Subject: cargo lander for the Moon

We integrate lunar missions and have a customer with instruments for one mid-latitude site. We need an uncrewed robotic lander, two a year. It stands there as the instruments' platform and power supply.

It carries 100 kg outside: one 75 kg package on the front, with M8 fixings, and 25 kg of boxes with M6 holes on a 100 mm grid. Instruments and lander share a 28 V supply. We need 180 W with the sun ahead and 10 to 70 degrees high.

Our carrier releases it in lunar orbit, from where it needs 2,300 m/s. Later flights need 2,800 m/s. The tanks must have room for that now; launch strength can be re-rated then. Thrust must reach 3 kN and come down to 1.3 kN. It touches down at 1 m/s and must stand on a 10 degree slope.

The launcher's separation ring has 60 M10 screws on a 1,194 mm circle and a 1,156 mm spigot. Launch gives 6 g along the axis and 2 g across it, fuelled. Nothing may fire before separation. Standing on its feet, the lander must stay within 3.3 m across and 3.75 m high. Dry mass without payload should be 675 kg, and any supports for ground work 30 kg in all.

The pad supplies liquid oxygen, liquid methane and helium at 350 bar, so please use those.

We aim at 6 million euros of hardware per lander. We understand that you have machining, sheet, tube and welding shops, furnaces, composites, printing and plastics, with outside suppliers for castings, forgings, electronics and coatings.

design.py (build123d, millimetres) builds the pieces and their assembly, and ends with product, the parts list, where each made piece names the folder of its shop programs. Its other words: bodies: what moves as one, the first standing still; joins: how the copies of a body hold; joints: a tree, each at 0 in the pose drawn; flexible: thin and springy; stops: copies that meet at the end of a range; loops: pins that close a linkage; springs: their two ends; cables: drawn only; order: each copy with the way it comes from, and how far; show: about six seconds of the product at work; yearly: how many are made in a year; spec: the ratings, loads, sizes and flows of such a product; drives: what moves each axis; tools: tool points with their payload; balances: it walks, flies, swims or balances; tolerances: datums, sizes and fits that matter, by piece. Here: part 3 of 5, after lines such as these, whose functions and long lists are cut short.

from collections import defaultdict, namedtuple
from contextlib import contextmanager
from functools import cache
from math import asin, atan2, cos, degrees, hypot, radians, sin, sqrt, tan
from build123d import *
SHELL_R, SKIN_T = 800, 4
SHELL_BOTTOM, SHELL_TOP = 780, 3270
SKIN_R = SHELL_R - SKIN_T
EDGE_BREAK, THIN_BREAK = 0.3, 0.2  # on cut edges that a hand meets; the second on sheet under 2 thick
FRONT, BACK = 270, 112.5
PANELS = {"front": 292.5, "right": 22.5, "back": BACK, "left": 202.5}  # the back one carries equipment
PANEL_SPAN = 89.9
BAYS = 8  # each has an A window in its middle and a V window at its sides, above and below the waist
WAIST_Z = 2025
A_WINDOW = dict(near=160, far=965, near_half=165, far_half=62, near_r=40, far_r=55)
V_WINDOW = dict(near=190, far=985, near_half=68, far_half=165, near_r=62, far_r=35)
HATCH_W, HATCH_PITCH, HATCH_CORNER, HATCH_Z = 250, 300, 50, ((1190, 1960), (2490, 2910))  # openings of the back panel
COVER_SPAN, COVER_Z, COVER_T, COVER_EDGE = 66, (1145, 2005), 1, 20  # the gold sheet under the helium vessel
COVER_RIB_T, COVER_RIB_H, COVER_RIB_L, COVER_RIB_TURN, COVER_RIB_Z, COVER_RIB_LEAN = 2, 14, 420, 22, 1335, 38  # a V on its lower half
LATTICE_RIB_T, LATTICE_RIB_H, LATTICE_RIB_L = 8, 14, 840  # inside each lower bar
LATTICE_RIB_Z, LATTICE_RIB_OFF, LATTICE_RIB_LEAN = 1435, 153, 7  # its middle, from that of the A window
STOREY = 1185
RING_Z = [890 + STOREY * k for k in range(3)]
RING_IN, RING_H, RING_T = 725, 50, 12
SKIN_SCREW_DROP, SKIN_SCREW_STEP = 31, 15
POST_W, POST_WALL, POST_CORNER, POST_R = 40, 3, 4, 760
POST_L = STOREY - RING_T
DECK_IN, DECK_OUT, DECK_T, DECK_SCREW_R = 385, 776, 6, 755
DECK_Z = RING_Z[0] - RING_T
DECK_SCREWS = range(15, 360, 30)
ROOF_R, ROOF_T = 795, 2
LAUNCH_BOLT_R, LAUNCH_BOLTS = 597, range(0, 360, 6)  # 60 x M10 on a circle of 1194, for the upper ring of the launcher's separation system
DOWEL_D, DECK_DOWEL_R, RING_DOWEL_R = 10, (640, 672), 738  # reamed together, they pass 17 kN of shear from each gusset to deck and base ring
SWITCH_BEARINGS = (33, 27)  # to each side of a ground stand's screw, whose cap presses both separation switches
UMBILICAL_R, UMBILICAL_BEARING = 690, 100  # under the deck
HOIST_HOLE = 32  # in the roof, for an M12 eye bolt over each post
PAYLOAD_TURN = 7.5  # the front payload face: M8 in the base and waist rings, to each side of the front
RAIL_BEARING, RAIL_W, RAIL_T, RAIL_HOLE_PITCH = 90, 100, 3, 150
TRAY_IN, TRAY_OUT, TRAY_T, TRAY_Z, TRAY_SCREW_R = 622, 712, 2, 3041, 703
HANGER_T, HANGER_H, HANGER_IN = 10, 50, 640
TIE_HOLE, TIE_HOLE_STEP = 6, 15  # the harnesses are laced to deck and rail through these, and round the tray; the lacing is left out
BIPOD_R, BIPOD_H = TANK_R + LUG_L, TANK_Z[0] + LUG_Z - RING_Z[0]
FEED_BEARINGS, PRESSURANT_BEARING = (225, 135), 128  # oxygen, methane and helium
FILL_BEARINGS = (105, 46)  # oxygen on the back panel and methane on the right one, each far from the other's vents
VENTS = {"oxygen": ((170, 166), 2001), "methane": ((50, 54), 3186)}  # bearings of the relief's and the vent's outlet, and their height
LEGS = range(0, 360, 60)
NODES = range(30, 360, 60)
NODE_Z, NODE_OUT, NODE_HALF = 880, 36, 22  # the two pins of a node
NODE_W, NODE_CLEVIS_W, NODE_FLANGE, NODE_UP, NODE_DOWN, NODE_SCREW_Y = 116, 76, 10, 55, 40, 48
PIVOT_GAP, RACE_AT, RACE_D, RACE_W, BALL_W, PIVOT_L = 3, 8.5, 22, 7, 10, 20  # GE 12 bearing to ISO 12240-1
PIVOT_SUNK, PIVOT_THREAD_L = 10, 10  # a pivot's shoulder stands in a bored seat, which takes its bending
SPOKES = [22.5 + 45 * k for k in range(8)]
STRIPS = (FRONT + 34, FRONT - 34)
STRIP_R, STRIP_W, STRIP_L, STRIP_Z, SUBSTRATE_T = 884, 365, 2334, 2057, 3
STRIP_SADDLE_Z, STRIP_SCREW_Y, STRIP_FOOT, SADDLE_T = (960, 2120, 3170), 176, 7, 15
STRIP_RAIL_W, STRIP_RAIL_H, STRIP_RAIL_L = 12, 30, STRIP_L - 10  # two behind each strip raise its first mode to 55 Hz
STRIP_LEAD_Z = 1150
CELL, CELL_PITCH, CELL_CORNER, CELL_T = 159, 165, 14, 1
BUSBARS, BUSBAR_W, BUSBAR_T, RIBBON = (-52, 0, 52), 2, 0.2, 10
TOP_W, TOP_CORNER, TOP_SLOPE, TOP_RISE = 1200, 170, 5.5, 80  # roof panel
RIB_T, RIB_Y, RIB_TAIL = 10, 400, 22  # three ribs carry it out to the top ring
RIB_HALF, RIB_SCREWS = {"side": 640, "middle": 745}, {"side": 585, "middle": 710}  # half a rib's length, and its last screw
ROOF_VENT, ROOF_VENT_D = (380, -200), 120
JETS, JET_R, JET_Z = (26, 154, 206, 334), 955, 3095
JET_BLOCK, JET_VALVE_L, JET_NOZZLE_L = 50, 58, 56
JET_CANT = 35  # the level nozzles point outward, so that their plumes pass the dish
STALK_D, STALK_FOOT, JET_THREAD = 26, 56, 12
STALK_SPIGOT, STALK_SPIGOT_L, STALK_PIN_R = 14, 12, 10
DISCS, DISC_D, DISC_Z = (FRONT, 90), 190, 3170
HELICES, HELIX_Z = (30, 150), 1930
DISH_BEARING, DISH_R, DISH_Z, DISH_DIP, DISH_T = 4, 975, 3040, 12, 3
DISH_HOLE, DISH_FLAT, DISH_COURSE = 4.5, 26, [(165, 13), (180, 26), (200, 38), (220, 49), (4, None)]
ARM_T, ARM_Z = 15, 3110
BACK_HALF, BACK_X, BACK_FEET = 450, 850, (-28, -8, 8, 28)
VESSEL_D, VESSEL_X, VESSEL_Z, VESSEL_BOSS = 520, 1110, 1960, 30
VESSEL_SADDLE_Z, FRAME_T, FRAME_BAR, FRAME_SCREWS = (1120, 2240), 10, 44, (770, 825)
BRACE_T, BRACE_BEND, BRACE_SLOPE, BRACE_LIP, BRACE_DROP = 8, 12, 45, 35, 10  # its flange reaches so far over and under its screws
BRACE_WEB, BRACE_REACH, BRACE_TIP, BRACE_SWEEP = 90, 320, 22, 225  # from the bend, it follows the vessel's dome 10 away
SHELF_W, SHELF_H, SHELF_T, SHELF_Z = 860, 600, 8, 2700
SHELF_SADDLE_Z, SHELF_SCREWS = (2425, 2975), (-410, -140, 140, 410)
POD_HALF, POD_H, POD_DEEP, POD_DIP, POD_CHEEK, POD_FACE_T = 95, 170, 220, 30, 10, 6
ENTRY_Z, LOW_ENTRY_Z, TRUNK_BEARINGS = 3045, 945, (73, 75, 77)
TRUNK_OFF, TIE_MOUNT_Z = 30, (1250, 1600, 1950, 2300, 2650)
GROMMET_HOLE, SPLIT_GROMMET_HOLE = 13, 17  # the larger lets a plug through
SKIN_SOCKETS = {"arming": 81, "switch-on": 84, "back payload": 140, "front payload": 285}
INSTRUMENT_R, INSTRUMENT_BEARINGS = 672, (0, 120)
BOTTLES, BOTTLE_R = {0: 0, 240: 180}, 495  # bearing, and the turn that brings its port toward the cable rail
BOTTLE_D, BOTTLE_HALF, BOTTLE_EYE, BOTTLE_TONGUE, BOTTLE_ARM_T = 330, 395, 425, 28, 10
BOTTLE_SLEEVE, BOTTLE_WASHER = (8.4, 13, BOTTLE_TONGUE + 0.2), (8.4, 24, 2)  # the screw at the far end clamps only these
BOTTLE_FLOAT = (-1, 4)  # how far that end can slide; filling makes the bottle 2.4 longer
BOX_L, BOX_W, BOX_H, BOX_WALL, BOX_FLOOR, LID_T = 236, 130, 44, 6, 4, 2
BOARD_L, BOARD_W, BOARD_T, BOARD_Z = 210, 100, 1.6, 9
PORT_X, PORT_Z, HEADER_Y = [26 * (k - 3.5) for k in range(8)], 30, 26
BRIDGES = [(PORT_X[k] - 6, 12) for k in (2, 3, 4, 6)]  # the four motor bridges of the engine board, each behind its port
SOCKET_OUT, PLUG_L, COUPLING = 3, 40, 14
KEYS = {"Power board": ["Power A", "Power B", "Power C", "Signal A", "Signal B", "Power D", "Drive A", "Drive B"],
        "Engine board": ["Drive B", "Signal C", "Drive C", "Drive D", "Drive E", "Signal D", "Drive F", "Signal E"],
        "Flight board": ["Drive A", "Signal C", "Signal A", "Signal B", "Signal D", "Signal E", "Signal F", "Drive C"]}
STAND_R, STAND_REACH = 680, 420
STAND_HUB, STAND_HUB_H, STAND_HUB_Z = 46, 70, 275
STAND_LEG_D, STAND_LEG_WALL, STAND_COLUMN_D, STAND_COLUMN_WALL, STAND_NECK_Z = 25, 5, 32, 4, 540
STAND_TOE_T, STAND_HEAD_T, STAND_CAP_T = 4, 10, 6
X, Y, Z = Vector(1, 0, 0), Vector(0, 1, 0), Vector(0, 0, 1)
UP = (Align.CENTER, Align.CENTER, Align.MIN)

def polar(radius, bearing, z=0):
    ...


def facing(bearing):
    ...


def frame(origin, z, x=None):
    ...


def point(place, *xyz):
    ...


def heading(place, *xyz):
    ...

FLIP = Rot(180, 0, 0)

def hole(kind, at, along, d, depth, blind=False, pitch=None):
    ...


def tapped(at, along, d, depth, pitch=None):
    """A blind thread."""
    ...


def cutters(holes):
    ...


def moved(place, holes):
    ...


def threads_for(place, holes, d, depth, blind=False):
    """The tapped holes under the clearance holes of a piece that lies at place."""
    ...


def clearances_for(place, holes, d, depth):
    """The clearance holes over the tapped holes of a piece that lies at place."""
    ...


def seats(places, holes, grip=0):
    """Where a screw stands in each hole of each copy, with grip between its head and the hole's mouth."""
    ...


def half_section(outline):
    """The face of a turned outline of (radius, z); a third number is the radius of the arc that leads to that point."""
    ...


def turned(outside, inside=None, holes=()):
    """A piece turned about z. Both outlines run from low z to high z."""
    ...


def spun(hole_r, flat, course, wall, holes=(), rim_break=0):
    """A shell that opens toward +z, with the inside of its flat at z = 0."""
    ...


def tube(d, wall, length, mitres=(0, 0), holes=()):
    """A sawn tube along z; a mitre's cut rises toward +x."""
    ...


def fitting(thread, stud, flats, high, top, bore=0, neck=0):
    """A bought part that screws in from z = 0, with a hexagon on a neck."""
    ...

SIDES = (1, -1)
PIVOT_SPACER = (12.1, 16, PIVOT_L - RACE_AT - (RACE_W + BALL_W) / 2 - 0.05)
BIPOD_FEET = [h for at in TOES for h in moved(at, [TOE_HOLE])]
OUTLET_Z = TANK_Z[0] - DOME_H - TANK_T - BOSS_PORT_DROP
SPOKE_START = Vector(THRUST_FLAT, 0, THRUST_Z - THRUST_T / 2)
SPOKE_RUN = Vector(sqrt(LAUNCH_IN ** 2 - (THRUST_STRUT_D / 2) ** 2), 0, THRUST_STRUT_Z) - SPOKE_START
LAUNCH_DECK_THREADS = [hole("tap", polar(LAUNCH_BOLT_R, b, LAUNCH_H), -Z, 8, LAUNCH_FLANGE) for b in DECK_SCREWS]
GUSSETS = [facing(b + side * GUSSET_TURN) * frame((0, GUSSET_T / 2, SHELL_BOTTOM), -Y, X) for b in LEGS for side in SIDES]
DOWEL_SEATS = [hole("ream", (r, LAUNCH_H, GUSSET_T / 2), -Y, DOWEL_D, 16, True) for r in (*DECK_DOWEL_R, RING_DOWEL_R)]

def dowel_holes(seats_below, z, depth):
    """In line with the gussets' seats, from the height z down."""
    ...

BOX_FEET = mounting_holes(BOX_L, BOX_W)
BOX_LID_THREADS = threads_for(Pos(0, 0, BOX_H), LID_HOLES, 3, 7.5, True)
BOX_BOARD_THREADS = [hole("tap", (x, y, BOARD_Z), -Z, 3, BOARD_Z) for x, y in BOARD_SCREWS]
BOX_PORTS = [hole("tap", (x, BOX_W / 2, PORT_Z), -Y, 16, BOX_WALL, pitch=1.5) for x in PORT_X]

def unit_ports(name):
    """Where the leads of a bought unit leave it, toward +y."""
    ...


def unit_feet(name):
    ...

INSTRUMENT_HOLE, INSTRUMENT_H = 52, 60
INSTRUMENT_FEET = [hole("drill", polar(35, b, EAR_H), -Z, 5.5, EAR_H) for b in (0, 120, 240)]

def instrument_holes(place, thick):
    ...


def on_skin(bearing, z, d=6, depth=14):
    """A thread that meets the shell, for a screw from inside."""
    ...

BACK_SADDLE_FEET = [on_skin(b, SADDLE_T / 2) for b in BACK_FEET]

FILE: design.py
FRAME_FEET = [hole("drill", (x, z, FRAME_T), -Z, 9, FRAME_T) for z in VESSEL_SADDLE_Z for x in FRAME_SCREWS]
FRAME_EYE = hole("drill", (VESSEL_X, VESSEL_Z, FRAME_T), -Z, 17, FRAME_T)


@cache
def make_vessel_frame():
    """The struts from the shell to an end boss of the vessel, drawn outward along x and upward along y."""
    low, high = [(FRAME_SCREWS[1], z) for z in VESSEL_SADDLE_Z]
    eye = (VESSEL_X, VESSEL_Z)
    with BuildPart() as truss:
        with BuildSketch():
            for ends in ((low, eye), (eye, high), *[[(x, z) for x in FRAME_SCREWS] for z in VESSEL_SADDLE_Z]):
                SlotArc(Edge.make_line(*ends), FRAME_BAR)
            with Locations(low, high, eye):
                Circle(34)
        extrude(amount=FRAME_T)
        add(cutters([*FRAME_FEET, FRAME_EYE]), mode=Mode.SUBTRACT)
    return truss.part


BRACE_TOP, BRACE_KNEE, BRACE_END = VESSEL_SADDLE_Z[1] + BRACE_LIP, VESSEL_SADDLE_Z[1] - BRACE_DROP, SHELF_SCREWS[0] - 20
BRACE_ROOT = Pos(BACK_X + BRACE_T + BRACE_BEND, 0, BRACE_KNEE) * Rot(0, BRACE_SLOPE, 0) * Pos(0, 0, -BRACE_BEND - BRACE_T)  # where the web begins, on its underside
BRACE_SCREWS = [hole("drill", (BACK_X + BRACE_T, y, VESSEL_SADDLE_Z[1]), -X, 6.6, BRACE_T) for y in SHELF_SCREWS]
VESSEL_LINE_X, VESSEL_LINE_Y, BRACE_LINE_AT, BRACE_LINE_HOLE = 885, 405, 34, 24  # the vessel's gas line passes through the web


@cache
def brace_web():
    """Down the slope along x."""
    with BuildSketch() as web:
        Polygon((0, BRACE_END), (BRACE_WEB / 3, BRACE_END), (BRACE_WEB, SHELF_SCREWS[1]), (BRACE_WEB, BACK_HALF - BRACE_TIP), (BRACE_REACH, BACK_HALF - BRACE_TIP), (BRACE_REACH, BACK_HALF),
                (0, BACK_HALF), align=None)
        fillet(web.vertices().sort_by_distance((BRACE_WEB, BACK_HALF - BRACE_TIP))[0], BRACE_SWEEP)
        with Locations((BRACE_LINE_AT, VESSEL_LINE_Y)):
            Circle(BRACE_LINE_HOLE / 2, mode=Mode.SUBTRACT)
    return web.face()


@cache
def make_vessel_brace():
    """Welded along the frame at the port's end, it holds the vessel along its axis; the other frame bends as the vessel swells."""
    web = BRACE_ROOT * brace_web()
    with BuildPart() as brace:
        with BuildSketch(Plane.XY.offset(BRACE_KNEE)) as section:
            Polygon((BACK_X, BRACE_END), (BACK_X + BRACE_T, BRACE_END), (BACK_X + BRACE_T, BACK_HALF), (BACK_X, BACK_HALF), align=None)
        extrude(amount=BRACE_TOP - BRACE_KNEE)
        revolve(section.sketch, Axis((BACK_X + BRACE_T + BRACE_BEND, 0, BRACE_KNEE), -Y), BRACE_SLOPE)
        extrude(web, BRACE_T, heading(BRACE_ROOT, Z))
        add(cutters(BRACE_SCREWS), mode=Mode.SUBTRACT)
    return brace.part


VESSEL_PORT = Vector(-44, 0, BACK_HALF - VESSEL_BOSS / 2)
VESSEL_THREADS = [hole("pocket", (0, 0, side * BACK_HALF), Z * -side, 16, 24) for side in SIDES]


@cache
def make_helium_vessel():
    """Along z; 135 litres."""
    end, corner, wall = BACK_HALF - VESSEL_BOSS, 215, 12
    with BuildPart() as vessel:
        Cylinder(VESSEL_D / 2, 2 * end)
        fillet(vessel.edges().filter_by(GeomType.CIRCLE), corner)
        with BuildPart(mode=Mode.SUBTRACT) as room:
            Cylinder(VESSEL_D / 2 - wall, 2 * (end - wall))
            fillet(room.edges().filter_by(GeomType.CIRCLE), corner - wall)
        with Locations(*[frame((0, 0, side * end), Z * side) for side in SIDES]):
            Cylinder(28, VESSEL_BOSS, align=UP)
        with Locations(frame(VESSEL_PORT, X)):
            Cylinder(7, 20, align=UP)
        add(cutters([*VESSEL_THREADS, hole("pocket", VESSEL_PORT, X, 4, 26), hole("pocket", VESSEL_PORT + Vector(24, 0, 3), -Z, 3, 40)]), mode=Mode.SUBTRACT)
    return vessel.part

BOTTLE_ARM_Z, BOTTLE_TURN, BOTTLE_EYE_R = RING_Z[1] - RING_T, degrees(atan2(BOTTLE_EYE, BOTTLE_R)), hypot(BOTTLE_EYE, BOTTLE_R)
BOTTLE_PORT = Vector(0, BOTTLE_HALF + 5, -45)
BOTTLE_HOLE, BOTTLE_SLOT = (hole("drill", (0, side * BOTTLE_EYE, BOTTLE_TONGUE / 2), -Z, 9, BOTTLE_TONGUE) for side in SIDES)
BOTTLE_ARMS = [facing(b + side * BOTTLE_TURN) * Pos(0, 0, BOTTLE_ARM_Z) for b in BOTTLES for side in SIDES]
BOTTLE_ARM_FEET = [hole("tap", (750, side * 22, 0), -Z, 8, BOTTLE_ARM_T) for side in SIDES]
BOTTLE_ARM_HOLES = [*BOTTLE_ARM_FEET, hole("tap", (BOTTLE_EYE_R, 0, 0), -Z, 8, BOTTLE_ARM_T)]


@cache
def make_helium_bottle():
    """Along y, with a tongue on each end boss: a hole at the port's end, a slot at the other; 54 litres."""
    corner, wall = 140, 8
    with BuildPart() as bottle:
        Cylinder(BOTTLE_D / 2, 2 * BOTTLE_HALF, rotation=(90, 0, 0))
        fillet(bottle.edges().filter_by(GeomType.CIRCLE), corner)
        Cylinder(24, 2 * BOTTLE_HALF + 22, rotation=(90, 0, 0))
        with BuildSketch():
            SlotCenterToCenter(2 * BOTTLE_EYE, 32, rotation=90)
            SlotArc(Edge.make_line(*[(0, end - BOTTLE_EYE) for end in BOTTLE_FLOAT]), BOTTLE_SLEEVE[1] + 0.2, mode=Mode.SUBTRACT)
        extrude(amount=BOTTLE_TONGUE / 2, both=True)
        with Locations(BOTTLE_PORT):
            Cylinder(4.5, 30, align=UP)
        with BuildPart(mode=Mode.SUBTRACT) as room:
            Cylinder(BOTTLE_D / 2 - wall, 2 * (BOTTLE_HALF - wall), rotation=(90, 0, 0))
            fillet(room.edges().filter_by(GeomType.CIRCLE), corner - wall)
        add(cutters([BOTTLE_HOLE, hole("pocket", BOTTLE_PORT, Z, 4, 48), hole("pocket", (0, BOTTLE_PORT.Y + 2, 0), -Y, 3, 20)]), mode=Mode.SUBTRACT)
    return bottle.part


@cache
def make_bottle_arm():
    """It reaches inward from under the waist ring."""
    with BuildPart() as arm:
        with BuildSketch() as outline:
            Polygon((BOTTLE_EYE_R - 14, 14), (BOTTLE_EYE_R - 14, -14), (RING_IN, -36), (DECK_OUT, -36), (DECK_OUT, 36), (RING_IN, 36), align=None)
            fillet(outline.vertices(), 12)
        extrude(amount=-BOTTLE_ARM_T)
        add(cutters(BOTTLE_ARM_HOLES), mode=Mode.SUBTRACT)
    return arm.part


# On the shelf x runs across, y up and z outward.
SHELF = facing(BACK) * frame((BACK_X + SHELF_T, 0, SHELF_Z), X, Y)
ON_SHELF = {"Housing": [Pos(-250, 115)], "Radio": [Pos(0, 130)], "Helium regulator": [Pos(270, 130)], "Star tracker": [Pos(-190, -160), Pos(190, -160)]}
POD_V = -150
CHEEKS = [frame((side * POD_HALF - POD_CHEEK / 2, POD_V, 0), X, Y) for side in SIDES]
POD_SHALLOW = POD_DEEP - POD_H * tan(radians(POD_DIP))
POD_NORMAL = Vector(-sin(radians(POD_DIP)), cos(radians(POD_DIP)), 0)
POD_FACE = frame((0, POD_V, (POD_DEEP + POD_SHALLOW) / 2), (0, POD_NORMAL.X, POD_NORMAL.Y), X)
POD_FACE_L = POD_H / cos(radians(POD_DIP))
POD_FACE_SCREWS = [hole("drill", (side * POD_HALF, v, POD_FACE_T), -Z, 5.5, POD_FACE_T) for side in SIDES for v in (-70, 70)]
POD_INSTRUMENTS = [Pos(side * 44, side * 44) * FLIP for side in SIDES]
POD_FACE_HOLES = [h for at in POD_INSTRUMENTS for h in instrument_holes(at, POD_FACE_T)]
CHEEK_FEET = [tapped((v, 0, POD_CHEEK / 2), Y, 5, 12) for v in (-60, 60)]
CHEEK_HOLES = CHEEK_FEET + threads_for(CHEEKS[0].inverse() * POD_FACE, POD_FACE_SCREWS[:2], 5, 12, True)


@cache
def make_pod_cheek():
    with BuildPart() as cheek:
        with BuildSketch():
            Polygon((-POD_H / 2, 0), (POD_H / 2, 0), (POD_H / 2, POD_DEEP), (-POD_H / 2, POD_SHALLOW), align=None)
            with Locations((0, 75)):
                Circle(38, mode=Mode.SUBTRACT)
        extrude(amount=POD_CHEEK)
        add(cutters(CHEEK_HOLES), mode=Mode.SUBTRACT)
    return cheek.part


@cache
def make_pod_face():
    with BuildPart() as face:
        with BuildSketch():
            RectangleRounded(2 * POD_HALF + 2 * POD_CHEEK, POD_FACE_L, 6)
        extrude(amount=POD_FACE_T)
        add(cutters(POD_FACE_SCREWS + POD_FACE_HOLES), mode=Mode.SUBTRACT)
    return face.part


def feet_of(name):
    return BOX_FEET if name == "Housing" else unit_feet(name)


SHELF_SCREW_HOLES = [hole("drill", (y, z - SHELF_Z, 0), -Z, 6.6, SHELF_T) for z in SHELF_SADDLE_Z for y in SHELF_SCREWS]
SHELF_CHEEK_HOLES = [h for at in CHEEKS for h in clearances_for(at, CHEEK_FEET, 5.5, SHELF_T)]
PAYLOAD_THREADS = [hole("tap", (side * x, y, 0), -Z, 6, SHELF_T) for side in SIDES for x in (280, 380) for y in (-230, -130, -30)]  # payload face: M6 on a grid of 100
SHELF_HOLES = [*SHELF_SCREW_HOLES, *SHELF_CHEEK_HOLES, *PAYLOAD_THREADS, *[h for name, places in ON_SHELF.items() for at in places for h in threads_for(at, feet_of(name), 5, SHELF_T)]]


@cache
def make_equipment_shelf():
    with BuildPart() as shelf:
        with BuildSketch():
            RectangleRounded(SHELF_W, SHELF_H, 20)
        extrude(amount=-SHELF_T)
        add(cutters(SHELF_HOLES), mode=Mode.SUBTRACT)
    return shelf.part


# ---------------------------------------------------------------- solar panels

STRIP_SADDLE_FEET = [on_skin(side * STRIP_FOOT, SADDLE_T / 2) for side in SIDES]
STRIP_SADDLE_X = STRIP_R - STRIP_RAIL_H
STRIP_SADDLE_FRONT = [tapped((STRIP_SADDLE_X, side * STRIP_SCREW_Y, SADDLE_T / 2), -X, 5, 13) for side in SIDES]
STRIP_RAIL_HOLES = [hole("drill", (0, -STRIP_RAIL_H / 2, z - STRIP_Z), Y, 5.5, STRIP_RAIL_H) for z in STRIP_SADDLE_Z]
STRIP_SCREW_HOLES = [hole("drill", (side * STRIP_SCREW_Y, z - STRIP_Z, SUBSTRATE_T), -Z, 5.5, SUBSTRATE_T) for z in STRIP_SADDLE_Z for side in SIDES]
STRIP_LEAD = hole("drill", (CELL_PITCH / 2, STRIP_LEAD_Z - STRIP_Z, SUBSTRATE_T), -Z, 12, SUBSTRATE_T)


@cache
def make_strip_saddle():
    bar = STRIP_SADDLE_X - 22
    half = [(bar, 45), (785, 80), (785, 116), (bar, STRIP_W / 2 + 3), (STRIP_SADDLE_X, STRIP_W / 2 + 3)]
    with BuildPart() as saddle:
        with BuildSketch() as plan:
            Polygon(*[(x, -y) for x, y in half], *half[::-1], align=None)
            fillet([v for v in plan.vertices() if abs(v.Y) < 50], 20)
            Circle(SHELL_R, mode=Mode.SUBTRACT)
        extrude(amount=SADDLE_T)
        add(cutters(STRIP_SADDLE_FEET + STRIP_SADDLE_FRONT), mode=Mode.SUBTRACT)
    return saddle.part


@cache
def make_strip_rail():
    with BuildPart() as rail:
        Box(STRIP_RAIL_W, STRIP_RAIL_H, STRIP_RAIL_L)
        add(cutters(STRIP_RAIL_HOLES), mode=Mode.SUBTRACT)
    return rail.part


@cache
def make_strip_substrate():
    with BuildPart() as substrate:
        with BuildSketch():
            RectangleRounded(STRIP_W, STRIP_L, 5)
        extrude(amount=SUBSTRATE_T)
        add(cutters([*STRIP_SCREW_HOLES, STRIP_LEAD]), mode=Mode.SUBTRACT)
    return substrate.part


@cache
def make_cell_circuit(columns, rows, corners=True, seam=0):
    """Covered solar cells with three busbars each, joined by their ribbons; a seam sets the first and the last row off."""
    xs = [CELL_PITCH * (i - (columns - 1) / 2) for i in range(columns)]
    ys = [CELL_PITCH * (j - (rows - 1) / 2) + seam * ((j == rows - 1) - (j == 0)) for j in range(rows)]
    spots = [(x, y) for x in xs for y in ys if corners or xs[0] < x < xs[-1] or ys[0] < y < ys[-1]]
    with BuildSketch() as cell:
        Rectangle(CELL, CELL)
        chamfer(cell.vertices(), CELL_CORNER)
    with BuildPart() as circuit:
        with BuildSketch():
            with Locations(*spots):
                add(cell.sketch)
            for low, high in zip(ys, ys[1:]):
                with Locations(*[(x, (low + high) / 2) for x in xs if (x, low) in spots and (x, high) in spots]):
                    Rectangle(RIBBON, high - low - CELL + 4)
            with Locations(*[(x + CELL_PITCH / 2, y) for x, y in spots if (x + CELL_PITCH, y) in spots]):
                Rectangle(RIBBON, RIBBON)
        extrude(amount=CELL_T)
        with BuildSketch(Plane.XY.offset(CELL_T)), Locations(*[(x + off, y) for x, y in spots for off in BUSBARS]):
            Rectangle(BUSBAR_W, CELL - 4)
        extrude(amount=BUSBAR_T)
    return circuit.part


ROOF = facing(BACK) * Pos(0, 0, RING_Z[2] + ROOF_T)
TOP_PANEL = ROOF * Pos(0, 0, TOP_RISE) * Rot(0, -TOP_SLOPE, 0)
TOP_LEAD = hole("drill", (3 * CELL_PITCH, -2.25 * CELL_PITCH, SUBSTRATE_T), -Z, 12, SUBSTRATE_T)
RIBS = {kind: [frame((0, y + RIB_T / 2, 0), -Y, X) for y in ys] for kind, ys in (("side", (RIB_Y, -RIB_Y)), ("middle", (0,)))}
RIB_FEET = {kind: [tapped((last * k / 2, 0, RIB_T / 2), Y, 5, 12) for k in range(-2, 3)] for kind, last in RIB_SCREWS.items()}


def rib_height(x):
    return TOP_RISE + x * tan(radians(TOP_SLOPE))


@cache
def make_top_substrate():
    with BuildPart() as substrate:
        with BuildSketch() as outline:
            Rectangle(TOP_W, TOP_W)
            chamfer(outline.vertices(), TOP_CORNER)
        extrude(amount=SUBSTRATE_T)
        add(cutters([TOP_LEAD]), mode=Mode.SUBTRACT)
    return substrate.part


@cache
def make_panel_rib(kind):
    half, edge = RIB_HALF[kind], TOP_W / 2
    with BuildPart() as rib:
        with BuildSketch():
            Polygon((-half, 0), (half, 0), (half, RIB_TAIL), (edge, rib_height(edge)), (-edge, rib_height(-edge)), (-half, RIB_TAIL), align=None)
            for x in (-210, -140, -70, 70, 160, 255, 400, 510):
                with Locations((x, rib_height(x) / 2 + 3)):
                    Circle(round(rib_height(x) / 2 - 18), mode=Mode.SUBTRACT)
        extrude(amount=RIB_T)
        add(cutters(RIB_FEET[kind]), mode=Mode.SUBTRACT)
    return rib.part


# ---------------------------------------------------------------- gas jets and antennas

JET_HALF = JET_BLOCK / 2
STALK_L, SPIGOT_R = JET_R - JET_HALF - SHELL_R, STALK_SPIGOT / 2 - 0.03
STALK_TIP = STALK_L + STALK_SPIGOT_L - 1
STALK_OUTSIDE = [(STALK_FOOT / 2, 0), (STALK_FOOT / 2, 22), (STALK_D / 2, 40), (STALK_D / 2, STALK_L), (SPIGOT_R, STALK_L), (SPIGOT_R, STALK_TIP - 0.5), (SPIGOT_R - 0.5, STALK_TIP)]
STALK_BORE = [hole("drill", (0, 0, 0), Z, 10, STALK_L / 2 + 15, True), hole("drill", (0, 0, STALK_TIP), -Z, 8, STALK_L / 2, True), tapped((0, 0, 0), Z, 12, 13, 1.5)]
STALK_FEET = [tapped((side * 20, 0, 0), Z, 6, 14) for side in SIDES]
STALK_PIN_HOLE = hole("drill", (STALK_PIN_R, 0, STALK_L), -Z, 3, 5.5, True)  # in line with its feet
JET_WAYS = (polar(1, 90 - JET_CANT), polar(1, JET_CANT - 90), Z, -Z)
JET_PORTS = [tapped(way * JET_HALF, -way, JET_THREAD, 12, 1.5) for way in JET_WAYS]
JET_GALLERIES = [*[hole("drill", way * JET_HALF, -way, 6, JET_HALF, True) for way in JET_WAYS[:2]], hole("drill", Z * JET_HALF, -Z, 6, JET_BLOCK)]
JET_INLET = [hole("drill", -X * JET_HALF, X, 8, JET_HALF, True), hole("bore", -X * JET_HALF, X, STALK_SPIGOT, STALK_SPIGOT_L), hole("drill", (-JET_HALF, 0, -STALK_PIN_R), X, 3, 5.5, True)]


@cache
def make_jet_stalk():
    """It carries a cluster, and the helium runs through it."""
    return turned(STALK_OUTSIDE, holes=[*STALK_BORE, *STALK_FEET, STALK_PIN_HOLE])


@cache
def make_jet_block():
    """A pin sets its turn on the stalk's spigot, and a weld seals it."""
    slant = Vector(JET_WAYS[0].Y, -JET_WAYS[0].X, 0) * 13
    rear, front = JET_WAYS[0] * JET_HALF - slant, JET_WAYS[0] * JET_HALF + slant
    half = [(front.X, front.Y), (rear.X, rear.Y), (-JET_HALF, rear.Y)]
    with BuildPart() as block:
        with BuildSketch():
            Polygon(*half, *[(x, -y) for x, y in half[::-1]], align=None)
        extrude(amount=JET_HALF, both=True)
        add(cutters(JET_PORTS + JET_GALLERIES + JET_INLET), mode=Mode.SUBTRACT)
    return block.part


JET_LEAD = Vector(-19, 0, 34)


@cache
def make_jet_valve():
    with BuildPart() as valve:
        add(fitting(12, 11.5, 22, 8, [(11, 8), (11, 12), (15, 12), (15, JET_VALVE_L - 10), (11, JET_VALVE_L - 8), (11, JET_VALVE_L)], 4))
        with Locations(frame(JET_LEAD, X)):
            Cylinder(4, 6, align=UP)
        add(cutters([hole("pocket", (0, 0, JET_VALVE_L), -Z, 12, 17)]), mode=Mode.SUBTRACT)
    return valve.part


JET_NOZZLE_OUTSIDE = [(5, -16), (JET_THREAD / 2, -15), (JET_THREAD / 2, -3), (4.9, -3), (4.9, 0), (11, 0), (11, 16), (18, JET_NOZZLE_L - 3), (18, JET_NOZZLE_L)]
JET_NOZZLE_INSIDE = [(1.5, -16), (1.5, 14), (6, 14), (6, 16), (16.5, JET_NOZZLE_L)]


@cache
def make_jet_nozzle():
    """10 N at 10 bar."""
    return turned(JET_NOZZLE_OUTSIDE, JET_NOZZLE_INSIDE)


NIPPLE_L, NIPPLE_ROOM = 22, 22  # its hexagon of 17 passes the skin, and seals on the stalk's face to DIN 3852


@cache
def make_tube_nipple():
    return fitting(12, 11.5, 17, 12, [(6, 12), (6, NIPPLE_L)], 7)


DISC_FEET = [hole("tap", (x, 0, 0), Z, 6, 14) for x in (25, 70)]


@cache
def make_disc_antenna():
    """Its x points down."""
    return turned([(DISC_D / 2 - 3, 0), (DISC_D / 2, 3), (DISC_D / 2, 26), (DISC_D / 2 - 4, 30), (66, 30), (62, 25), (50, 25), (30, 33)],
                  holes=[h._replace(kind="pocket") for h in DISC_FEET])


# The two brackets are drawn outward from the shell along x and upward along y.
ARM_FEET = [tapped((0, y, ARM_T / 2), X, 6, 14) for y in (-45, 45)]
DISH_WAY = polar(1, -DISH_DIP)
DISH_HUB = Vector(DISH_R - SHELL_R, DISH_Z - ARM_Z, ARM_T / 2)
DISH_THREAD = tapped(DISH_HUB, -DISH_WAY, 8, 18)
HELIX_WAY = polar(1, -50)
HELIX_HUB = Vector(70, -25, ARM_T / 2)
HELIX_THREAD = tapped(HELIX_HUB, -HELIX_WAY, 8, 18)


def bracket_tip(hub, way, half):
    return [(hub.X + side * half * way.Y, hub.Y - side * half * way.X) for side in SIDES]


@cache
def make_dish_arm():
    with BuildPart() as arm:
        with BuildSketch() as outline:
            Polygon((0, -62), (28, -62), (45, -25), *bracket_tip(DISH_HUB, DISH_WAY, 20), (28, 62), (0, 62), align=None)
            fillet([v for v in outline.vertices() if 20 < v.X < 50], 10)
        extrude(amount=ARM_T)
        add(cutters([*ARM_FEET, DISH_THREAD]), mode=Mode.SUBTRACT)
    return arm.part


@cache
def make_helix_bracket():
    with BuildPart() as bracket:
        with BuildSketch():
            Polygon((0, -62), (30, -62), *bracket_tip(HELIX_HUB, HELIX_WAY, 20), (70, 62), (0, 62), align=None)
            with Locations((42, 15)):
                Circle(14, mode=Mode.SUBTRACT)
        extrude(amount=ARM_T)
        add(cutters([*ARM_FEET, HELIX_THREAD]), mode=Mode.SUBTRACT)
    return bracket.part


DISH_LEAD = hole("drill", (0, 17, 0), -Z, 7, DISH_T)


@cache
def make_dish():
    return spun(DISH_HOLE, DISH_FLAT, DISH_COURSE, DISH_T, [DISH_LEAD], EDGE_BREAK)


@cache
def make_dish_feed():
    return turned([(4, -17), (4, 0), (24, 0), (24, 6), (10, 12), (8, 82), (24, 90), (24, 94)])


@cache
def make_helix_antenna():
    return turned([(4, -15), (4, 0), (19, 0), (19, 16), (9, 20), (9, 128), (5, 132)])


# ---------------------------------------------------------------- ground stands

STAND_LEG_START = Vector(STAND_HUB / 2, 0, STAND_HUB_Z + STAND_HUB_H / 2)
STAND_LEG_RUN = Vector(STAND_REACH, 0, STAND_TOE_T) - STAND_LEG_START
STAND_LEG_SLOPE = degrees(atan2(-STAND_LEG_RUN.Z, STAND_LEG_RUN.X))
STAND_LEG_MITRES = (-STAND_LEG_SLOPE, 90 - STAND_LEG_SLOPE)
STAND_COLUMN_L = STAND_NECK_Z - STAND_HUB_Z - STAND_HUB_H
STAND_HEAD_H = SHELL_BOTTOM - STAND_CAP_T - STAND_NECK_Z
STAND_HOLE = hole("drill", (LAUNCH_BOLT_R - STAND_R, 0, 0), Z, 11, STAND_CAP_T)
STAND_VENT = hole("drill", (-STAND_LEG_D / 2, 0, 90), X, 3, STAND_LEG_WALL + 1)


@cache
def make_stand_hub():
    with BuildPart() as hub:
        with BuildSketch():
            RegularPolygon(STAND_HUB / 2, 6, major_radius=False)
        extrude(amount=STAND_HUB_H)
    return hub.part


@cache
def make_stand_leg():
    return tube(STAND_LEG_D, STAND_LEG_WALL, STAND_LEG_RUN.length, STAND_LEG_MITRES, [STAND_VENT])


@cache
def make_stand_column():
    return tube(STAND_COLUMN_D, STAND_COLUMN_WALL, STAND_COLUMN_L)


@cache
def make_stand_toe():
    with BuildPart() as toe:
        with BuildSketch():
            SlotOverall(90, 40)
        extrude(amount=STAND_TOE_T)
    return toe.part


@cache
def make_stand_head():
    with BuildPart() as head:
        with BuildSketch():
            Polygon((-16, 0), (16, 0), (170, STAND_HEAD_H - 20), (170, STAND_HEAD_H), (-62, STAND_HEAD_H), (-62, STAND_HEAD_H - 20), align=None)
            with Locations((34, 160)):
                Circle(36, mode=Mode.SUBTRACT)
        extrude(amount=STAND_HEAD_T)
    return head.part


@cache
def make_stand_cap():
    with BuildPart() as cap:
        with BuildSketch():
            with Locations((37, 0)):
                RectangleRounded(286, 76, 8)  # it keeps the separation switches pressed
        extrude(amount=STAND_CAP_T)
        add(cutters([STAND_HOLE]), mode=Mode.SUBTRACT)
    return cap.part


# ---------------------------------------------------------------- rings and decks

def on_deck(bearing, radius):
    """Its ports face the engine."""
    return facing(bearing) * Pos(radius, 0, DECK_Z) * facing(90)


ON_DECK = {"Housing": [on_deck(60, 640), on_deck(180, 640)], "Battery": [on_deck(270, 625), on_deck(300, 625)], "Inertial unit": [on_deck(90, 640)], "Sensor junction": [on_deck(210, 650)],
           "Solar regulator": [on_deck(330, 640)]}
DECK_INSTRUMENTS = [facing(b) * Pos(INSTRUMENT_R, 0, DECK_Z) for b in INSTRUMENT_BEARINGS]
BIPODS = [facing(b) * Pos(BIPOD_R, 0, 0) for b in LEGS]
LEG_NODES = [facing(b) * Pos(SHELL_R, 0, NODE_Z) for b in NODES]
RING_SECTION = [(RING_IN, 0), (RING_IN, -RING_T), (SKIN_R - RING_T, -RING_T), (SKIN_R - RING_T, -RING_H), (SKIN_R, -RING_H), (SKIN_R, 0)]
NODE_SCREW_X = sqrt(SKIN_R ** 2 - NODE_SCREW_Y ** 2)
LEG_LEAD_R, LEG_LEAD_TURN = 690, 15.5


def skin_threads(level):
    covered = (NODES, (), DISCS)[level]
    return [hole("tap", polar(SKIN_R, b, -SKIN_SCREW_DROP), polar(-1, b), 6, RING_T) for b in range(0, 360, SKIN_SCREW_STEP) if b not in covered]


TOE_SCREWS = [h for at in BIPODS for h in threads_for(at, BIPOD_FEET, 10, RING_T)]
PAYLOAD_POINTS = [hole("tap", polar(SKIN_R, FRONT + side * PAYLOAD_TURN, -SKIN_SCREW_DROP), polar(-1, FRONT + side * PAYLOAD_TURN), 8, RING_T) for side in SIDES]


def toe_clearances(z, depth):
    """The lower bipods' screws pass through base ring and deck into the gussets."""
    return [hole("drill", h.at + Z * z, -Z, 11, depth) for h in TOE_SCREWS]


def ring_holes(level):
    """Level 0 is the base ring, 1 the waist ring and 2 the top ring."""
    deck = [hole("tap", polar(DECK_SCREW_R, b), -Z, 6, RING_T) for b in DECK_SCREWS]
    nodes = [h for b in NODES for h in moved(facing(b), [hole("tap", (NODE_SCREW_X, side * NODE_SCREW_Y, -SKIN_SCREW_DROP), -X, 8, RING_T + 0.5) for side in SIDES])]
    arms = [h for at in BOTTLE_ARMS for h in clearances_for(Pos(0, 0, -RING_Z[1]) * at, BOTTLE_ARM_FEET, 9, RING_T)]
    hoist = [hole("tap", polar(POST_R, b), -Z, 12, RING_T) for b in LEGS]
    return skin_threads(level) + [toe_clearances(0, RING_T) + dowel_holes(DOWEL_SEATS[2:], 0, RING_T) + deck + nodes + PAYLOAD_POINTS, TOE_SCREWS + arms + PAYLOAD_POINTS, deck + hoist][level]


@cache
def make_ring(level):
    with BuildPart() as ring:
        revolve(half_section(RING_SECTION), Axis.Z)
        add(cutters(ring_holes(level)), mode=Mode.SUBTRACT)
    return ring.part


HANGER_OUT, HANGER_Z = POST_R - POST_W / 2, TRAY_Z - TRAY_T
HANGERS = [facing(b) * frame((0, HANGER_T / 2, HANGER_Z), -Y, X) for b in LEGS]
HANGER_FEET = [tapped((HANGER_OUT, y, HANGER_T / 2), -X, 5, 12) for y in (-10, 10 - HANGER_H)]
HANGER_THREAD = tapped((TRAY_SCREW_R, 0, HANGER_T / 2), -Y, 5, 12)
TRAY_HOLES = [h for at in HANGERS for h in clearances_for(at, [HANGER_THREAD], 5.5, TRAY_T)]
POST_HANGER_HOLES = clearances_for(Pos(-POST_R, 0, -RING_Z[1]) * HANGERS[0], HANGER_FEET, 5.5, POST_WALL)
POST_HOLES = [hole("drill", (POST_W / 2, 0, BIPOD_H), -X, 25, POST_W),  # the tank's screw goes in through it
              *[hole("drill", (POST_W / 2, 0, h.at.Z), -X, 10, POST_WALL) for h in POST_HANGER_HOLES], *POST_HANGER_HOLES]  # a hanger's screws bear on the inner wall


@cache
def make_post():
    with BuildPart() as post:
        with BuildSketch():
            RectangleRounded(POST_W, POST_W, POST_CORNER)
            RectangleRounded(POST_W - 2 * POST_WALL, POST_W - 2 * POST_WALL, POST_CORNER - POST_WALL, mode=Mode.SUBTRACT)
        extrude(amount=POST_L)
        add(cutters(POST_HOLES), mode=Mode.SUBTRACT)
    return post.part


@cache
def make_tray_hanger():
    """Drawn outward along x and upward along y."""
    with BuildPart() as hanger:
        with BuildSketch():
            Polygon((HANGER_IN, 0), (HANGER_IN, -8), (HANGER_OUT - 22, -HANGER_H), (HANGER_OUT, -HANGER_H), (HANGER_OUT, 0), align=None)
        extrude(amount=HANGER_T)
        add(cutters([*HANGER_FEET, HANGER_THREAD]), mode=Mode.SUBTRACT)
    return hanger.part


@cache
def make_harness_tray():
    with BuildPart() as tray:
        with BuildSketch(Plane.XY.offset(TRAY_Z)):
            Circle(TRAY_OUT)
            Circle(TRAY_IN, mode=Mode.SUBTRACT)
        extrude(amount=-TRAY_T)
        add(cutters(TRAY_HOLES), mode=Mode.SUBTRACT)
    return tray.part


RAIL_L, RAIL_X = 2 * STOREY + RING_T - 2, sqrt(RING_IN ** 2 - (RAIL_W / 2) ** 2) - RAIL_T
RAIL = facing(RAIL_BEARING) * frame((RAIL_X, 0, RING_Z[2] - RAIL_L / 2), X, Y)


@cache
def make_cable_rail():
    """All that runs up or down inside the shell lies on it."""
    with BuildPart() as rail:
        with BuildSketch():
            Rectangle(RAIL_W, RAIL_L)
            with GridLocations(RAIL_W - 2 * TIE_HOLE, RAIL_HOLE_PITCH, 2, int(RAIL_L / RAIL_HOLE_PITCH) + 1):
                Circle(TIE_HOLE / 2, mode=Mode.SUBTRACT)
        extrude(amount=RAIL_T)
    return rail.part


MOTOR_LEAD_R, LANE_R = 555, 470
DECK_GROMMETS = [*[Pos(polar(LEG_LEAD_R, b, DECK_Z)) for b in (*SWITCH_BEARINGS, *[leg + LEG_LEAD_TURN for leg in LEGS])], *[Pos(polar(MOTOR_LEAD_R, b, DECK_Z)) for b in FEED_BEARINGS]]
DECK_RING_HOLES = [hole("drill", polar(DECK_SCREW_R, b, DECK_Z - DECK_T), Z, 6.6, DECK_T) for b in DECK_SCREWS]
DECK_LAUNCH_HOLES = clearances_for(Pos(0, 0, SHELL_BOTTOM), LAUNCH_DECK_THREADS, 9, DECK_T)
DECK_DOWEL_HOLES = dowel_holes(DOWEL_SEATS, DECK_Z, DECK_T)
UMBILICAL_HOLE = hole("tap", polar(UMBILICAL_R, UMBILICAL_BEARING, DECK_Z - DECK_T), Z, 16, DECK_T, pitch=1.5)
DECK_HOLES = [*DECK_RING_HOLES, *DECK_LAUNCH_HOLES, *[h for name, places in ON_DECK.items() for at in places for h in threads_for(at, feet_of(name), 5, DECK_T)],
              *[h for at in DECK_INSTRUMENTS for h in instrument_holes(at, DECK_T)],
              *[hole("drill", at.position, -Z, SPLIT_GROMMET_HOLE, DECK_T) for at in DECK_GROMMETS], *toe_clearances(DECK_Z, DECK_T), *DECK_DOWEL_HOLES, UMBILICAL_HOLE,
              *[hole("drill", polar(r, b, DECK_Z), -Z, TIE_HOLE, DECK_T) for r in (DECK_IN + 12, LANE_R + 10) for b in range(0, 360, TIE_HOLE_STEP)]]


@cache
def make_bottom_deck():
    with BuildPart() as deck:
        with BuildSketch(Plane.XY.offset(DECK_Z)):
            Circle(DECK_OUT)
            Circle(DECK_IN, mode=Mode.SUBTRACT)
        extrude(amount=-DECK_T)
        add(cutters(DECK_HOLES), mode=Mode.SUBTRACT)
    return deck.part


ROOF_RING_HOLES = [hole("drill", polar(DECK_SCREW_R, b - BACK), -Z, 6.6, ROOF_T) for b in DECK_SCREWS]
ROOF_RIB_HOLES = [h for kind, places in RIBS.items() for at in places for h in clearances_for(at, RIB_FEET[kind], 5.5, ROOF_T)]
ROOF_HOIST_HOLES = [hole("drill", polar(POST_R, b - BACK), -Z, HOIST_HOLE, ROOF_T) for b in LEGS]


@cache
def make_top_deck():
    with BuildPart() as deck:
        with BuildSketch():
            Circle(ROOF_R)
            with Locations(ROOF_VENT):
                Circle(ROOF_VENT_D / 2, mode=Mode.SUBTRACT)  # vents the shell
        extrude(amount=-ROOF_T)
        add(cutters(ROOF_RING_HOLES + ROOF_RIB_HOLES + ROOF_HOIST_HOLES), mode=Mode.SUBTRACT)
    return deck.part


# ---------------------------------------------------------------- side panels

def upright(bearing, z):
    """For a bracket drawn outward along x and upward along y."""
    return facing(bearing) * frame((SHELL_R, ARM_T / 2, z), -Y, X)


def outward(bearing, z):
    """On the shell, with z outward and x down."""
    return facing(bearing) * frame((SHELL_R, 0, z), X, -Z)


STRIP_SADDLES = [facing(b) * Pos(0, 0, z - SADDLE_T / 2) for b in STRIPS for z in STRIP_SADDLE_Z]
BACK_SADDLES = [facing(BACK) * Pos(0, 0, z - SADDLE_T / 2) for z in VESSEL_SADDLE_Z + SHELF_SADDLE_Z]
STALKS = [outward(b, JET_Z) for b in JETS]
DISC_ANTENNAS = [outward(b, DISC_Z) for b in DISCS]
DISH_ARM = upright(DISH_BEARING, ARM_Z)
HELIX_BRACKETS = [upright(b, HELIX_Z) for b in HELICES]
MOUNT_THREADS = [h for places, holes in ((STRIP_SADDLES, STRIP_SADDLE_FEET), (BACK_SADDLES, BACK_SADDLE_FEET), (STALKS, STALK_FEET), (DISC_ANTENNAS, DISC_FEET),
                                         ([DISH_ARM, *HELIX_BRACKETS], ARM_FEET)) for at in places for h in moved(at, holes)]
JET_SOCKET_RISE, JET_SOCKET_TURN, COAX_TURN = 62, 4, 2.5
JET_SOCKETS = {b: outward(b - JET_SOCKET_TURN, JET_Z + JET_SOCKET_RISE) for b in JETS}
LOW_SOCKETS = {name: outward(b, LOW_ENTRY_Z) for name, b in SKIN_SOCKETS.items()}
VENT_OUTLETS = {fluid: [outward(b, z) for b in bearings] for fluid, (bearings, z) in VENTS.items()}
FILL_VALVES = [outward(b, round(OUTLET_Z) + STOREY * level) for level, b in enumerate(FILL_BEARINGS)]
BULKHEAD_HOLES = [hole("tap", at.position, heading(at, -Z), 16, SKIN_T, pitch=1.5) for at in (*JET_SOCKETS.values(), *LOW_SOCKETS.values(), *FILL_VALVES, *VENT_OUTLETS["oxygen"], *VENT_OUTLETS["methane"])]
MID_R = SHELL_R - SKIN_T / 2
PANEL_W = MID_R * radians(PANEL_SPAN)


def bearing_of(spot):
    return degrees(atan2(spot.Y, spot.X))


def entries(name, ports):
    """Over the ports of a box on the shelf whose lines go inside."""
    return [outward(bearing_of(point(SHELF * ON_SHELF[name][0], port)), ENTRY_Z) for port in ports]


SKIN_GROMMETS = [*entries("Radio", unit_ports("Radio")[1:]), *entries("Helium regulator", unit_ports("Helium regulator")[1:-1]),
                 outward(DISH_BEARING + COAX_TURN, ARM_Z), *[outward(b + COAX_TURN, HELIX_Z) for b in HELICES]]
SPLIT_GROMMETS = [*entries("Housing", [Vector(x, 0, PORT_Z) for x in PORT_X[3:7]]), *[outward(b, LOW_ENTRY_Z) for b in TRUNK_BEARINGS]]
TIE_MOUNTS = [outward(b, z) for b in TRUNK_BEARINGS for z in TIE_MOUNT_Z]
TIE_MOUNT_HOLES = [hole("tap", at.position, heading(at, -Z), 5, SKIN_T) for at in TIE_MOUNTS]
COVER_R = SHELL_R + COVER_T
COVER_COLUMNS = [side * turn for side in SIDES for turn in (degrees(HATCH_PITCH / 2 / MID_R), COVER_SPAN / 2 - degrees(COVER_EDGE / MID_R))]
COVER_HOLES = [hole("drill", polar(COVER_R, b, z), polar(-1, b), 5.5, COVER_T) for b in COVER_COLUMNS for z in (COVER_Z[0] + COVER_EDGE, sum(COVER_Z) / 2, COVER_Z[1] - COVER_EDGE)]
COVER_THREADS = threads_for(facing(BACK), COVER_HOLES, 5, SKIN_T)


def from_middle(panel, bearing):
    return (bearing - PANELS[panel] + 180) % 360 - 180


def on_panel(panel, spot):
    return abs(from_middle(panel, bearing_of(spot))) < PANEL_SPAN / 2


def across(panel, bearing):
    return MID_R * radians(from_middle(panel, bearing))


def panel_holes(panel):
    """Across, height and diameter of each plain hole."""
    spots = [(h.at + Z * z, 6.6) for level, z in enumerate(RING_Z) for h in skin_threads(level)]
    spots += [(point(facing(b), NODE_SCREW_X + SKIN_T / 2, side * NODE_SCREW_Y, RING_Z[0] - SKIN_SCREW_DROP), 9.5) for b in NODES for side in SIDES]
    spots += [(h.at, 6.6) for h in MOUNT_THREADS] + [(at.position, NIPPLE_ROOM) for at in STALKS] + [(at.position, 24) for at in DISC_ANTENNAS]
    spots += [(at.position, GROMMET_HOLE) for at in SKIN_GROMMETS] + [(at.position, SPLIT_GROMMET_HOLE) for at in SPLIT_GROMMETS]
    spots += [(h.at + Z * z, 9.5) for z in RING_Z[:2] for h in PAYLOAD_POINTS]
    return [(across(panel, bearing_of(spot)), spot.Z, d) for spot, d in spots if on_panel(panel, spot)]


def panel_sockets(panel):
    return moved(facing(-PANELS[panel]), [h for h in BULKHEAD_HOLES + TIE_MOUNT_HOLES + COVER_THREADS if on_panel(panel, h.at)])

@cache
def window(near, far, near_half, far_half, near_r, far_r):
    with BuildSketch() as outline:
        Polygon((-near_half, near), (near_half, near), (far_half, far), (-far_half, far), align=None)
        fillet(outline.vertices().group_by(Axis.Y)[0], near_r)
        fillet(outline.vertices().group_by(Axis.Y)[-1], far_r)
    return outline.face()


def panel_openings(panel):
    """The faces that are cut from the flat panel; x runs across from its middle, y is the height."""
    if panel == "back":
        return [Pos(HATCH_PITCH * k, (low + high) / 2) * RectangleRounded(HATCH_W, high - low, HATCH_CORNER).face() for low, high in HATCH_Z for k in (-1, 0, 1)]
    bay = MID_R * radians(360 / BAYS)
    return [Pos(bay * k, WAIST_Z) * facing(turn) * window(**sizes) for sizes, steps in ((A_WINDOW, (-0.5, 0.5)), (V_WINDOW, (-1, 0, 1))) for k in steps for turn in (0, 180)]


def rolled_cutter(face, radius=MID_R, wall=()):
    """The room that a flat opening takes once the panel is rolled about z. wall: (radius, how far the opening is widened there), from inside to outside."""
    def section(r, wider, flat=False):
        def spot(edge, t):
            across_edge = edge.tangent_at(t).cross(Z)
            p = edge @ t + across_edge * (wider if across_edge.dot(edge @ t - middle) > 0 else -wider)
            turn = (p.X - middle.X) / radius
            return polar(r / cos(turn) if flat else r, degrees(turn), p.Y)
        return Wire([Edge.make_spline([spot(edge, k / 6) for k in range(7)]) for edge in face.outer_wire().order_edges()])
    middle, mouth = face.center(), wall[0][1] if wall else 0
    sections = [section(radius - 42, mouth, True), *[section(*row) for row in wall], section(radius + 12, mouth, True)]
    return facing(degrees(middle.X / radius)) * Solid.make_loft(sections, ruled=True)


WINDOW_WALL = [(SKIN_R - 1, EDGE_BREAK + 1), (SKIN_R + EDGE_BREAK, 0), (SHELL_R - EDGE_BREAK, 0), (SHELL_R + 1, EDGE_BREAK + 1)]


@cache
def make_side_panel(panel):
    """Its middle lies on +x. It is longer than the router's table, so its edges are broken by hand."""
    holes = [hole("drill", polar(SHELL_R, degrees(s / MID_R), z), polar(-1, degrees(s / MID_R)), d, SKIN_T) for s, z, d in panel_holes(panel)]
    openings = [rolled_cutter(face, wall=WINDOW_WALL) for face in panel_openings(panel)]
    with BuildPart() as skin:
        with BuildSketch(Plane.XZ.rotated((0, 0, -PANEL_SPAN / 2))):
            Polygon((SKIN_R, SHELL_BOTTOM), (SHELL_R, SHELL_BOTTOM), (SHELL_R, SHELL_TOP), (SKIN_R, SHELL_TOP), align=None)
        revolve(axis=Axis.Z, revolution_arc=PANEL_SPAN)
        chamfer(skin.faces().filter_by(GeomType.CYLINDER).edges(), EDGE_BREAK)
        add(openings + cutters(holes + panel_sockets(panel)), mode=Mode.SUBTRACT)
    return skin.part


@cache
def make_hatch_cover():
    """Its middle lies on +x."""
    with BuildPart() as cover:
        with BuildSketch(Plane.XZ.rotated((0, 0, -COVER_SPAN / 2))):
            Polygon((SHELL_R, COVER_Z[0]), (COVER_R, COVER_Z[0]), (COVER_R, COVER_Z[1]), (SHELL_R, COVER_Z[1]), align=None)
        revolve(axis=Axis.Z, revolution_arc=COVER_SPAN)
        chamfer(cover.faces().filter_by(GeomType.CYLINDER).edges(), THIN_BREAK)
        add(cutters(COVER_HOLES), mode=Mode.SUBTRACT)
    return cover.part


COVER_RIBS = [facing(BACK + side * COVER_RIB_TURN) * Pos(COVER_R + 0.15, 0, COVER_RIB_Z) * Rot(-side * COVER_RIB_LEAN, 0, 0) * frame((0, 0, 0), -Y, X) for side in SIDES]


@cache
def make_cover_rib():
    """Drawn outward along x and upward along y; the bowed edge follows the cover."""
    half, nose = COVER_RIB_L / 2, 25
    bow = COVER_R - sqrt(COVER_R ** 2 - (half * sin(radians(COVER_RIB_LEAN))) ** 2)
    with BuildPart() as rib:
        with BuildSketch():
            with BuildLine():
                ThreePointArc((-bow, -half), (0, 0), (-bow, half))
                Polyline((-bow, half), (4 - bow, half), (COVER_RIB_H - bow, half - nose))
                ThreePointArc((COVER_RIB_H - bow, half - nose), (COVER_RIB_H, 0), (COVER_RIB_H - bow, nose - half))
                Polyline((COVER_RIB_H - bow, nose - half), (4 - bow, -half), (-bow, -half))
            make_face()
        extrude(amount=COVER_RIB_T / 2, both=True)
    return rib.part


def lattice_ribs(panel):
    middles = [] if panel == "back" else [PANELS[panel] + k * 180 / BAYS for k in SIDES]
    return [facing(b + side * degrees(LATTICE_RIB_OFF / MID_R)) * Pos(SKIN_R - 0.1, 0, LATTICE_RIB_Z) * Rot(-side * LATTICE_RIB_LEAN, 0, 0) * frame((0, 0, 0), -Y, X) for b in middles for side in SIDES]


@cache
def make_lattice_rib():
    """It keeps a bar from buckling. Drawn outward along x and upward along y; the bowed edge follows the shell."""
    half, bow, nose = LATTICE_RIB_L / 2, 2, 30
    with BuildPart() as rib:
        with BuildSketch():
            with BuildLine():
                ThreePointArc((-bow, -half), (0, 0), (-bow, half))
                Polyline((-bow, half), (-6, half), (-LATTICE_RIB_H, half - nose), (-LATTICE_RIB_H, nose - half), (-6, -half), (-bow, -half))
            make_face()
        extrude(amount=LATTICE_RIB_T / 2, both=True)
    return rib.part


# ---------------------------------------------------------------- putting it together, step by step

AT, BODIES, JOINS, ORDER = defaultdict(list), defaultdict(list), [], []
JOINTS, STOPS, LOOPS, SPRINGS, DRIVES = [], [], [], [], []
BENCH = [ORDER]
TURN_OVER = Rot(0, 180, 0)


def xyz(vector):
    return [round(c, 4) + 0.0 for c in vector]


def put(name, at, body=None):
    AT[name].append(at)
    copy = f"{name}-{len(AT[name])}"
    if body:
        BODIES[body].append(copy)
    return copy


def step(copies, way, travel):
    first = not any("put" in earlier for earlier in BENCH[-1])
    BENCH[-1].append({"put": copies} if first else {"put": copies, "from": xyz(way), "travel": travel})


def fit_past(name, places, rise, body=None):
    """Screws and nuts with something over them: they come in from outside, and then go along their axis."""
    for at in places:
        BENCH[-1].append({"put": [put(name, at, body)], "path": [xyz(heading(at, Z) * rise), xyz(polar(400, bearing_of(at.position)))]})


def fit(name, places, way=Z, travel=80, body=None):
    """Copies of a piece, each of which comes in from way in its own coordinates."""
    ways, copies = defaultdict(list), []
    for at in places if isinstance(places, list) else [places]:
        copies.append(put(name, at, body))
        ways[tuple(xyz(heading(at, way)))].append(copies[-1])
    for direction, together in ways.items():
        step(together, direction, travel)
    return copies


def fit_unit(way, travel, *parts):
    """The fixed and the moving part of a bought unit."""
    copies = [put(*part) for part in parts]
    step(copies, way, travel)
    return copies


@contextmanager
def aside(name, way, travel, path=()):
    """What is fitted in here is built on the bench, and then comes in as one, straight or along a path."""
    BENCH.append([])
    yield
    ORDER.append({"group": name, "steps": BENCH.pop()})
    if path:
        BENCH[-1].append({"put": ["@" + name], "path": [xyz(move) for move in path]})
    else:
        step(["@" + name], way, travel)


def join(kind, these, those):
    JOINS.extend([a, b, kind] for a in these for b in those)


def joint(name, kind, on, moves, at, axis, span, **more):
    JOINTS.append({"name": name, "type": kind, "on": on, "moves": moves, "at": xyz(at.position), "axis": xyz(heading(at, axis)), "range": span, **more})


def screws(d, length, places, holes, grip=0, head="Cap", body=None):
    return fit(f"{head} screw M{d}x{length}", seats(places, holes, grip), travel=length + 10, body=body)


def clevis_pin(d, length, centre, gap, body=None):
    """A shoulder screw along y of centre."""
    return fit(f"Shoulder screw {d}x{length}", centre * frame((0, -gap / 2, 0), Y), travel=length + 25, body=body)


def either_side(centre, half):
    return [centre * frame((0, side * half, 0), Y * side) for side in SIDES]


def in_port(place, h):
    """Where a fitting stands in a tapped port."""
    return place * frame(h.at, -h.along)


PORTS = {}  # where each lead ends, with z pointing out of its terminal


def keyed(key, part):
    return key.replace(" ", f" {part} ")


def fit_housing(board, at):
    with aside(board, heading(at, Z), 200):
        housing = fit("Housing", at)
        if board == "Engine board":
            join("glue", housing, fit("Thermal pad", [at * Pos(x, y, BOX_FLOOR) for x, y in BRIDGES]))
        fit(board, at * Pos(0, 0, BOARD_Z))
        screws(3, 8, [at], BOX_BOARD_THREADS, BOARD_T)
        sockets = [in_port(at, h) for h in BOX_PORTS]
        for key, socket in zip(KEYS[board], sockets):
            fit(keyed(key, "socket"), socket, travel=30)
        fit("Housing lid", at * Pos(0, 0, BOX_H))
        screws(3, 8, [at], BOX_LID_THREADS, LID_T, "Button")
    screws(5, 10, [at], BOX_FEET)
    for key, socket in zip(KEYS[board], sockets):
        fit(keyed(key, "plug"), socket * Pos(0, 0, SOCKET_OUT), travel=30)
    PORTS[board] = [socket * Pos(0, 0, SOCKET_OUT + PLUG_L) for socket in sockets]


def fit_boxes(places, boards):
    for name, spots in places.items():
        if name == "Housing":
            for board, at in zip(boards, spots):
                fit_housing(board, at)
            continue
        fit(name, spots, travel=200)
        screws(5, 10, spots, unit_feet(name))
        PORTS[name] = [at * frame(port, Y) for at in spots for port in unit_ports(name)]


def fit_instruments(where, places):
    for name, at in zip(("Navigation camera", "Laser rangefinder"), places):
        fit(name, at, travel=50)
        screws(5, 10, [at], INSTRUMENT_FEET)
    PORTS[where] = [at * Pos(0, 0, INSTRUMENT_H) for at in places]


def fit_bearing(seat, outer, inner):
    """seat: on the face that the pivot screws into, with z along the pivot."""
    centre = seat * Pos(0, 0, RACE_AT + RACE_W / 2) * Rot(90, 0, 0)
    return fit_unit(heading(seat, Z), 30, ("Bearing race", centre, outer), ("Bearing ball", centre, inner))[:1]


def fit_pivots(pivots, body):
    """A spacer under each head holds the axis endwise both ways."""
    for seat in pivots:
        fit("Pivot spacer", seat * Pos(0, 0, PIVOT_L - PIVOT_SPACER[2]), travel=20, body=body)
        fit("Pivot screw", seat * Pos(0, 0, -PIVOT_SUNK), travel=55, body=body)


def build_thrust_frame():
    plate = fit("Thrust plate", Pos())
    struts = fit("Thrust strut", [facing(b) * frame(SPOKE_START, SPOKE_RUN, SPOKE_RUN.cross(Y)) for b in SPOKES])
    ring = fit("Launch ring", Pos(0, 0, SHELL_BOTTOM), travel=150)
    join("weld", struts, plate + ring)
    gussets = fit("Gusset", GUSSETS, X)
    join("weld", ring, gussets)
    return gussets


def fit_dowels(length, seats_below, top):
    for gusset, at in zip(GUSSET_COPIES, GUSSETS):
        join("press", [gusset], fit(f"Dowel {DOWEL_D}x{length}", [Pos(h.at.X, h.at.Y, top - length) for h in moved(at, seats_below)], travel=length + 10))
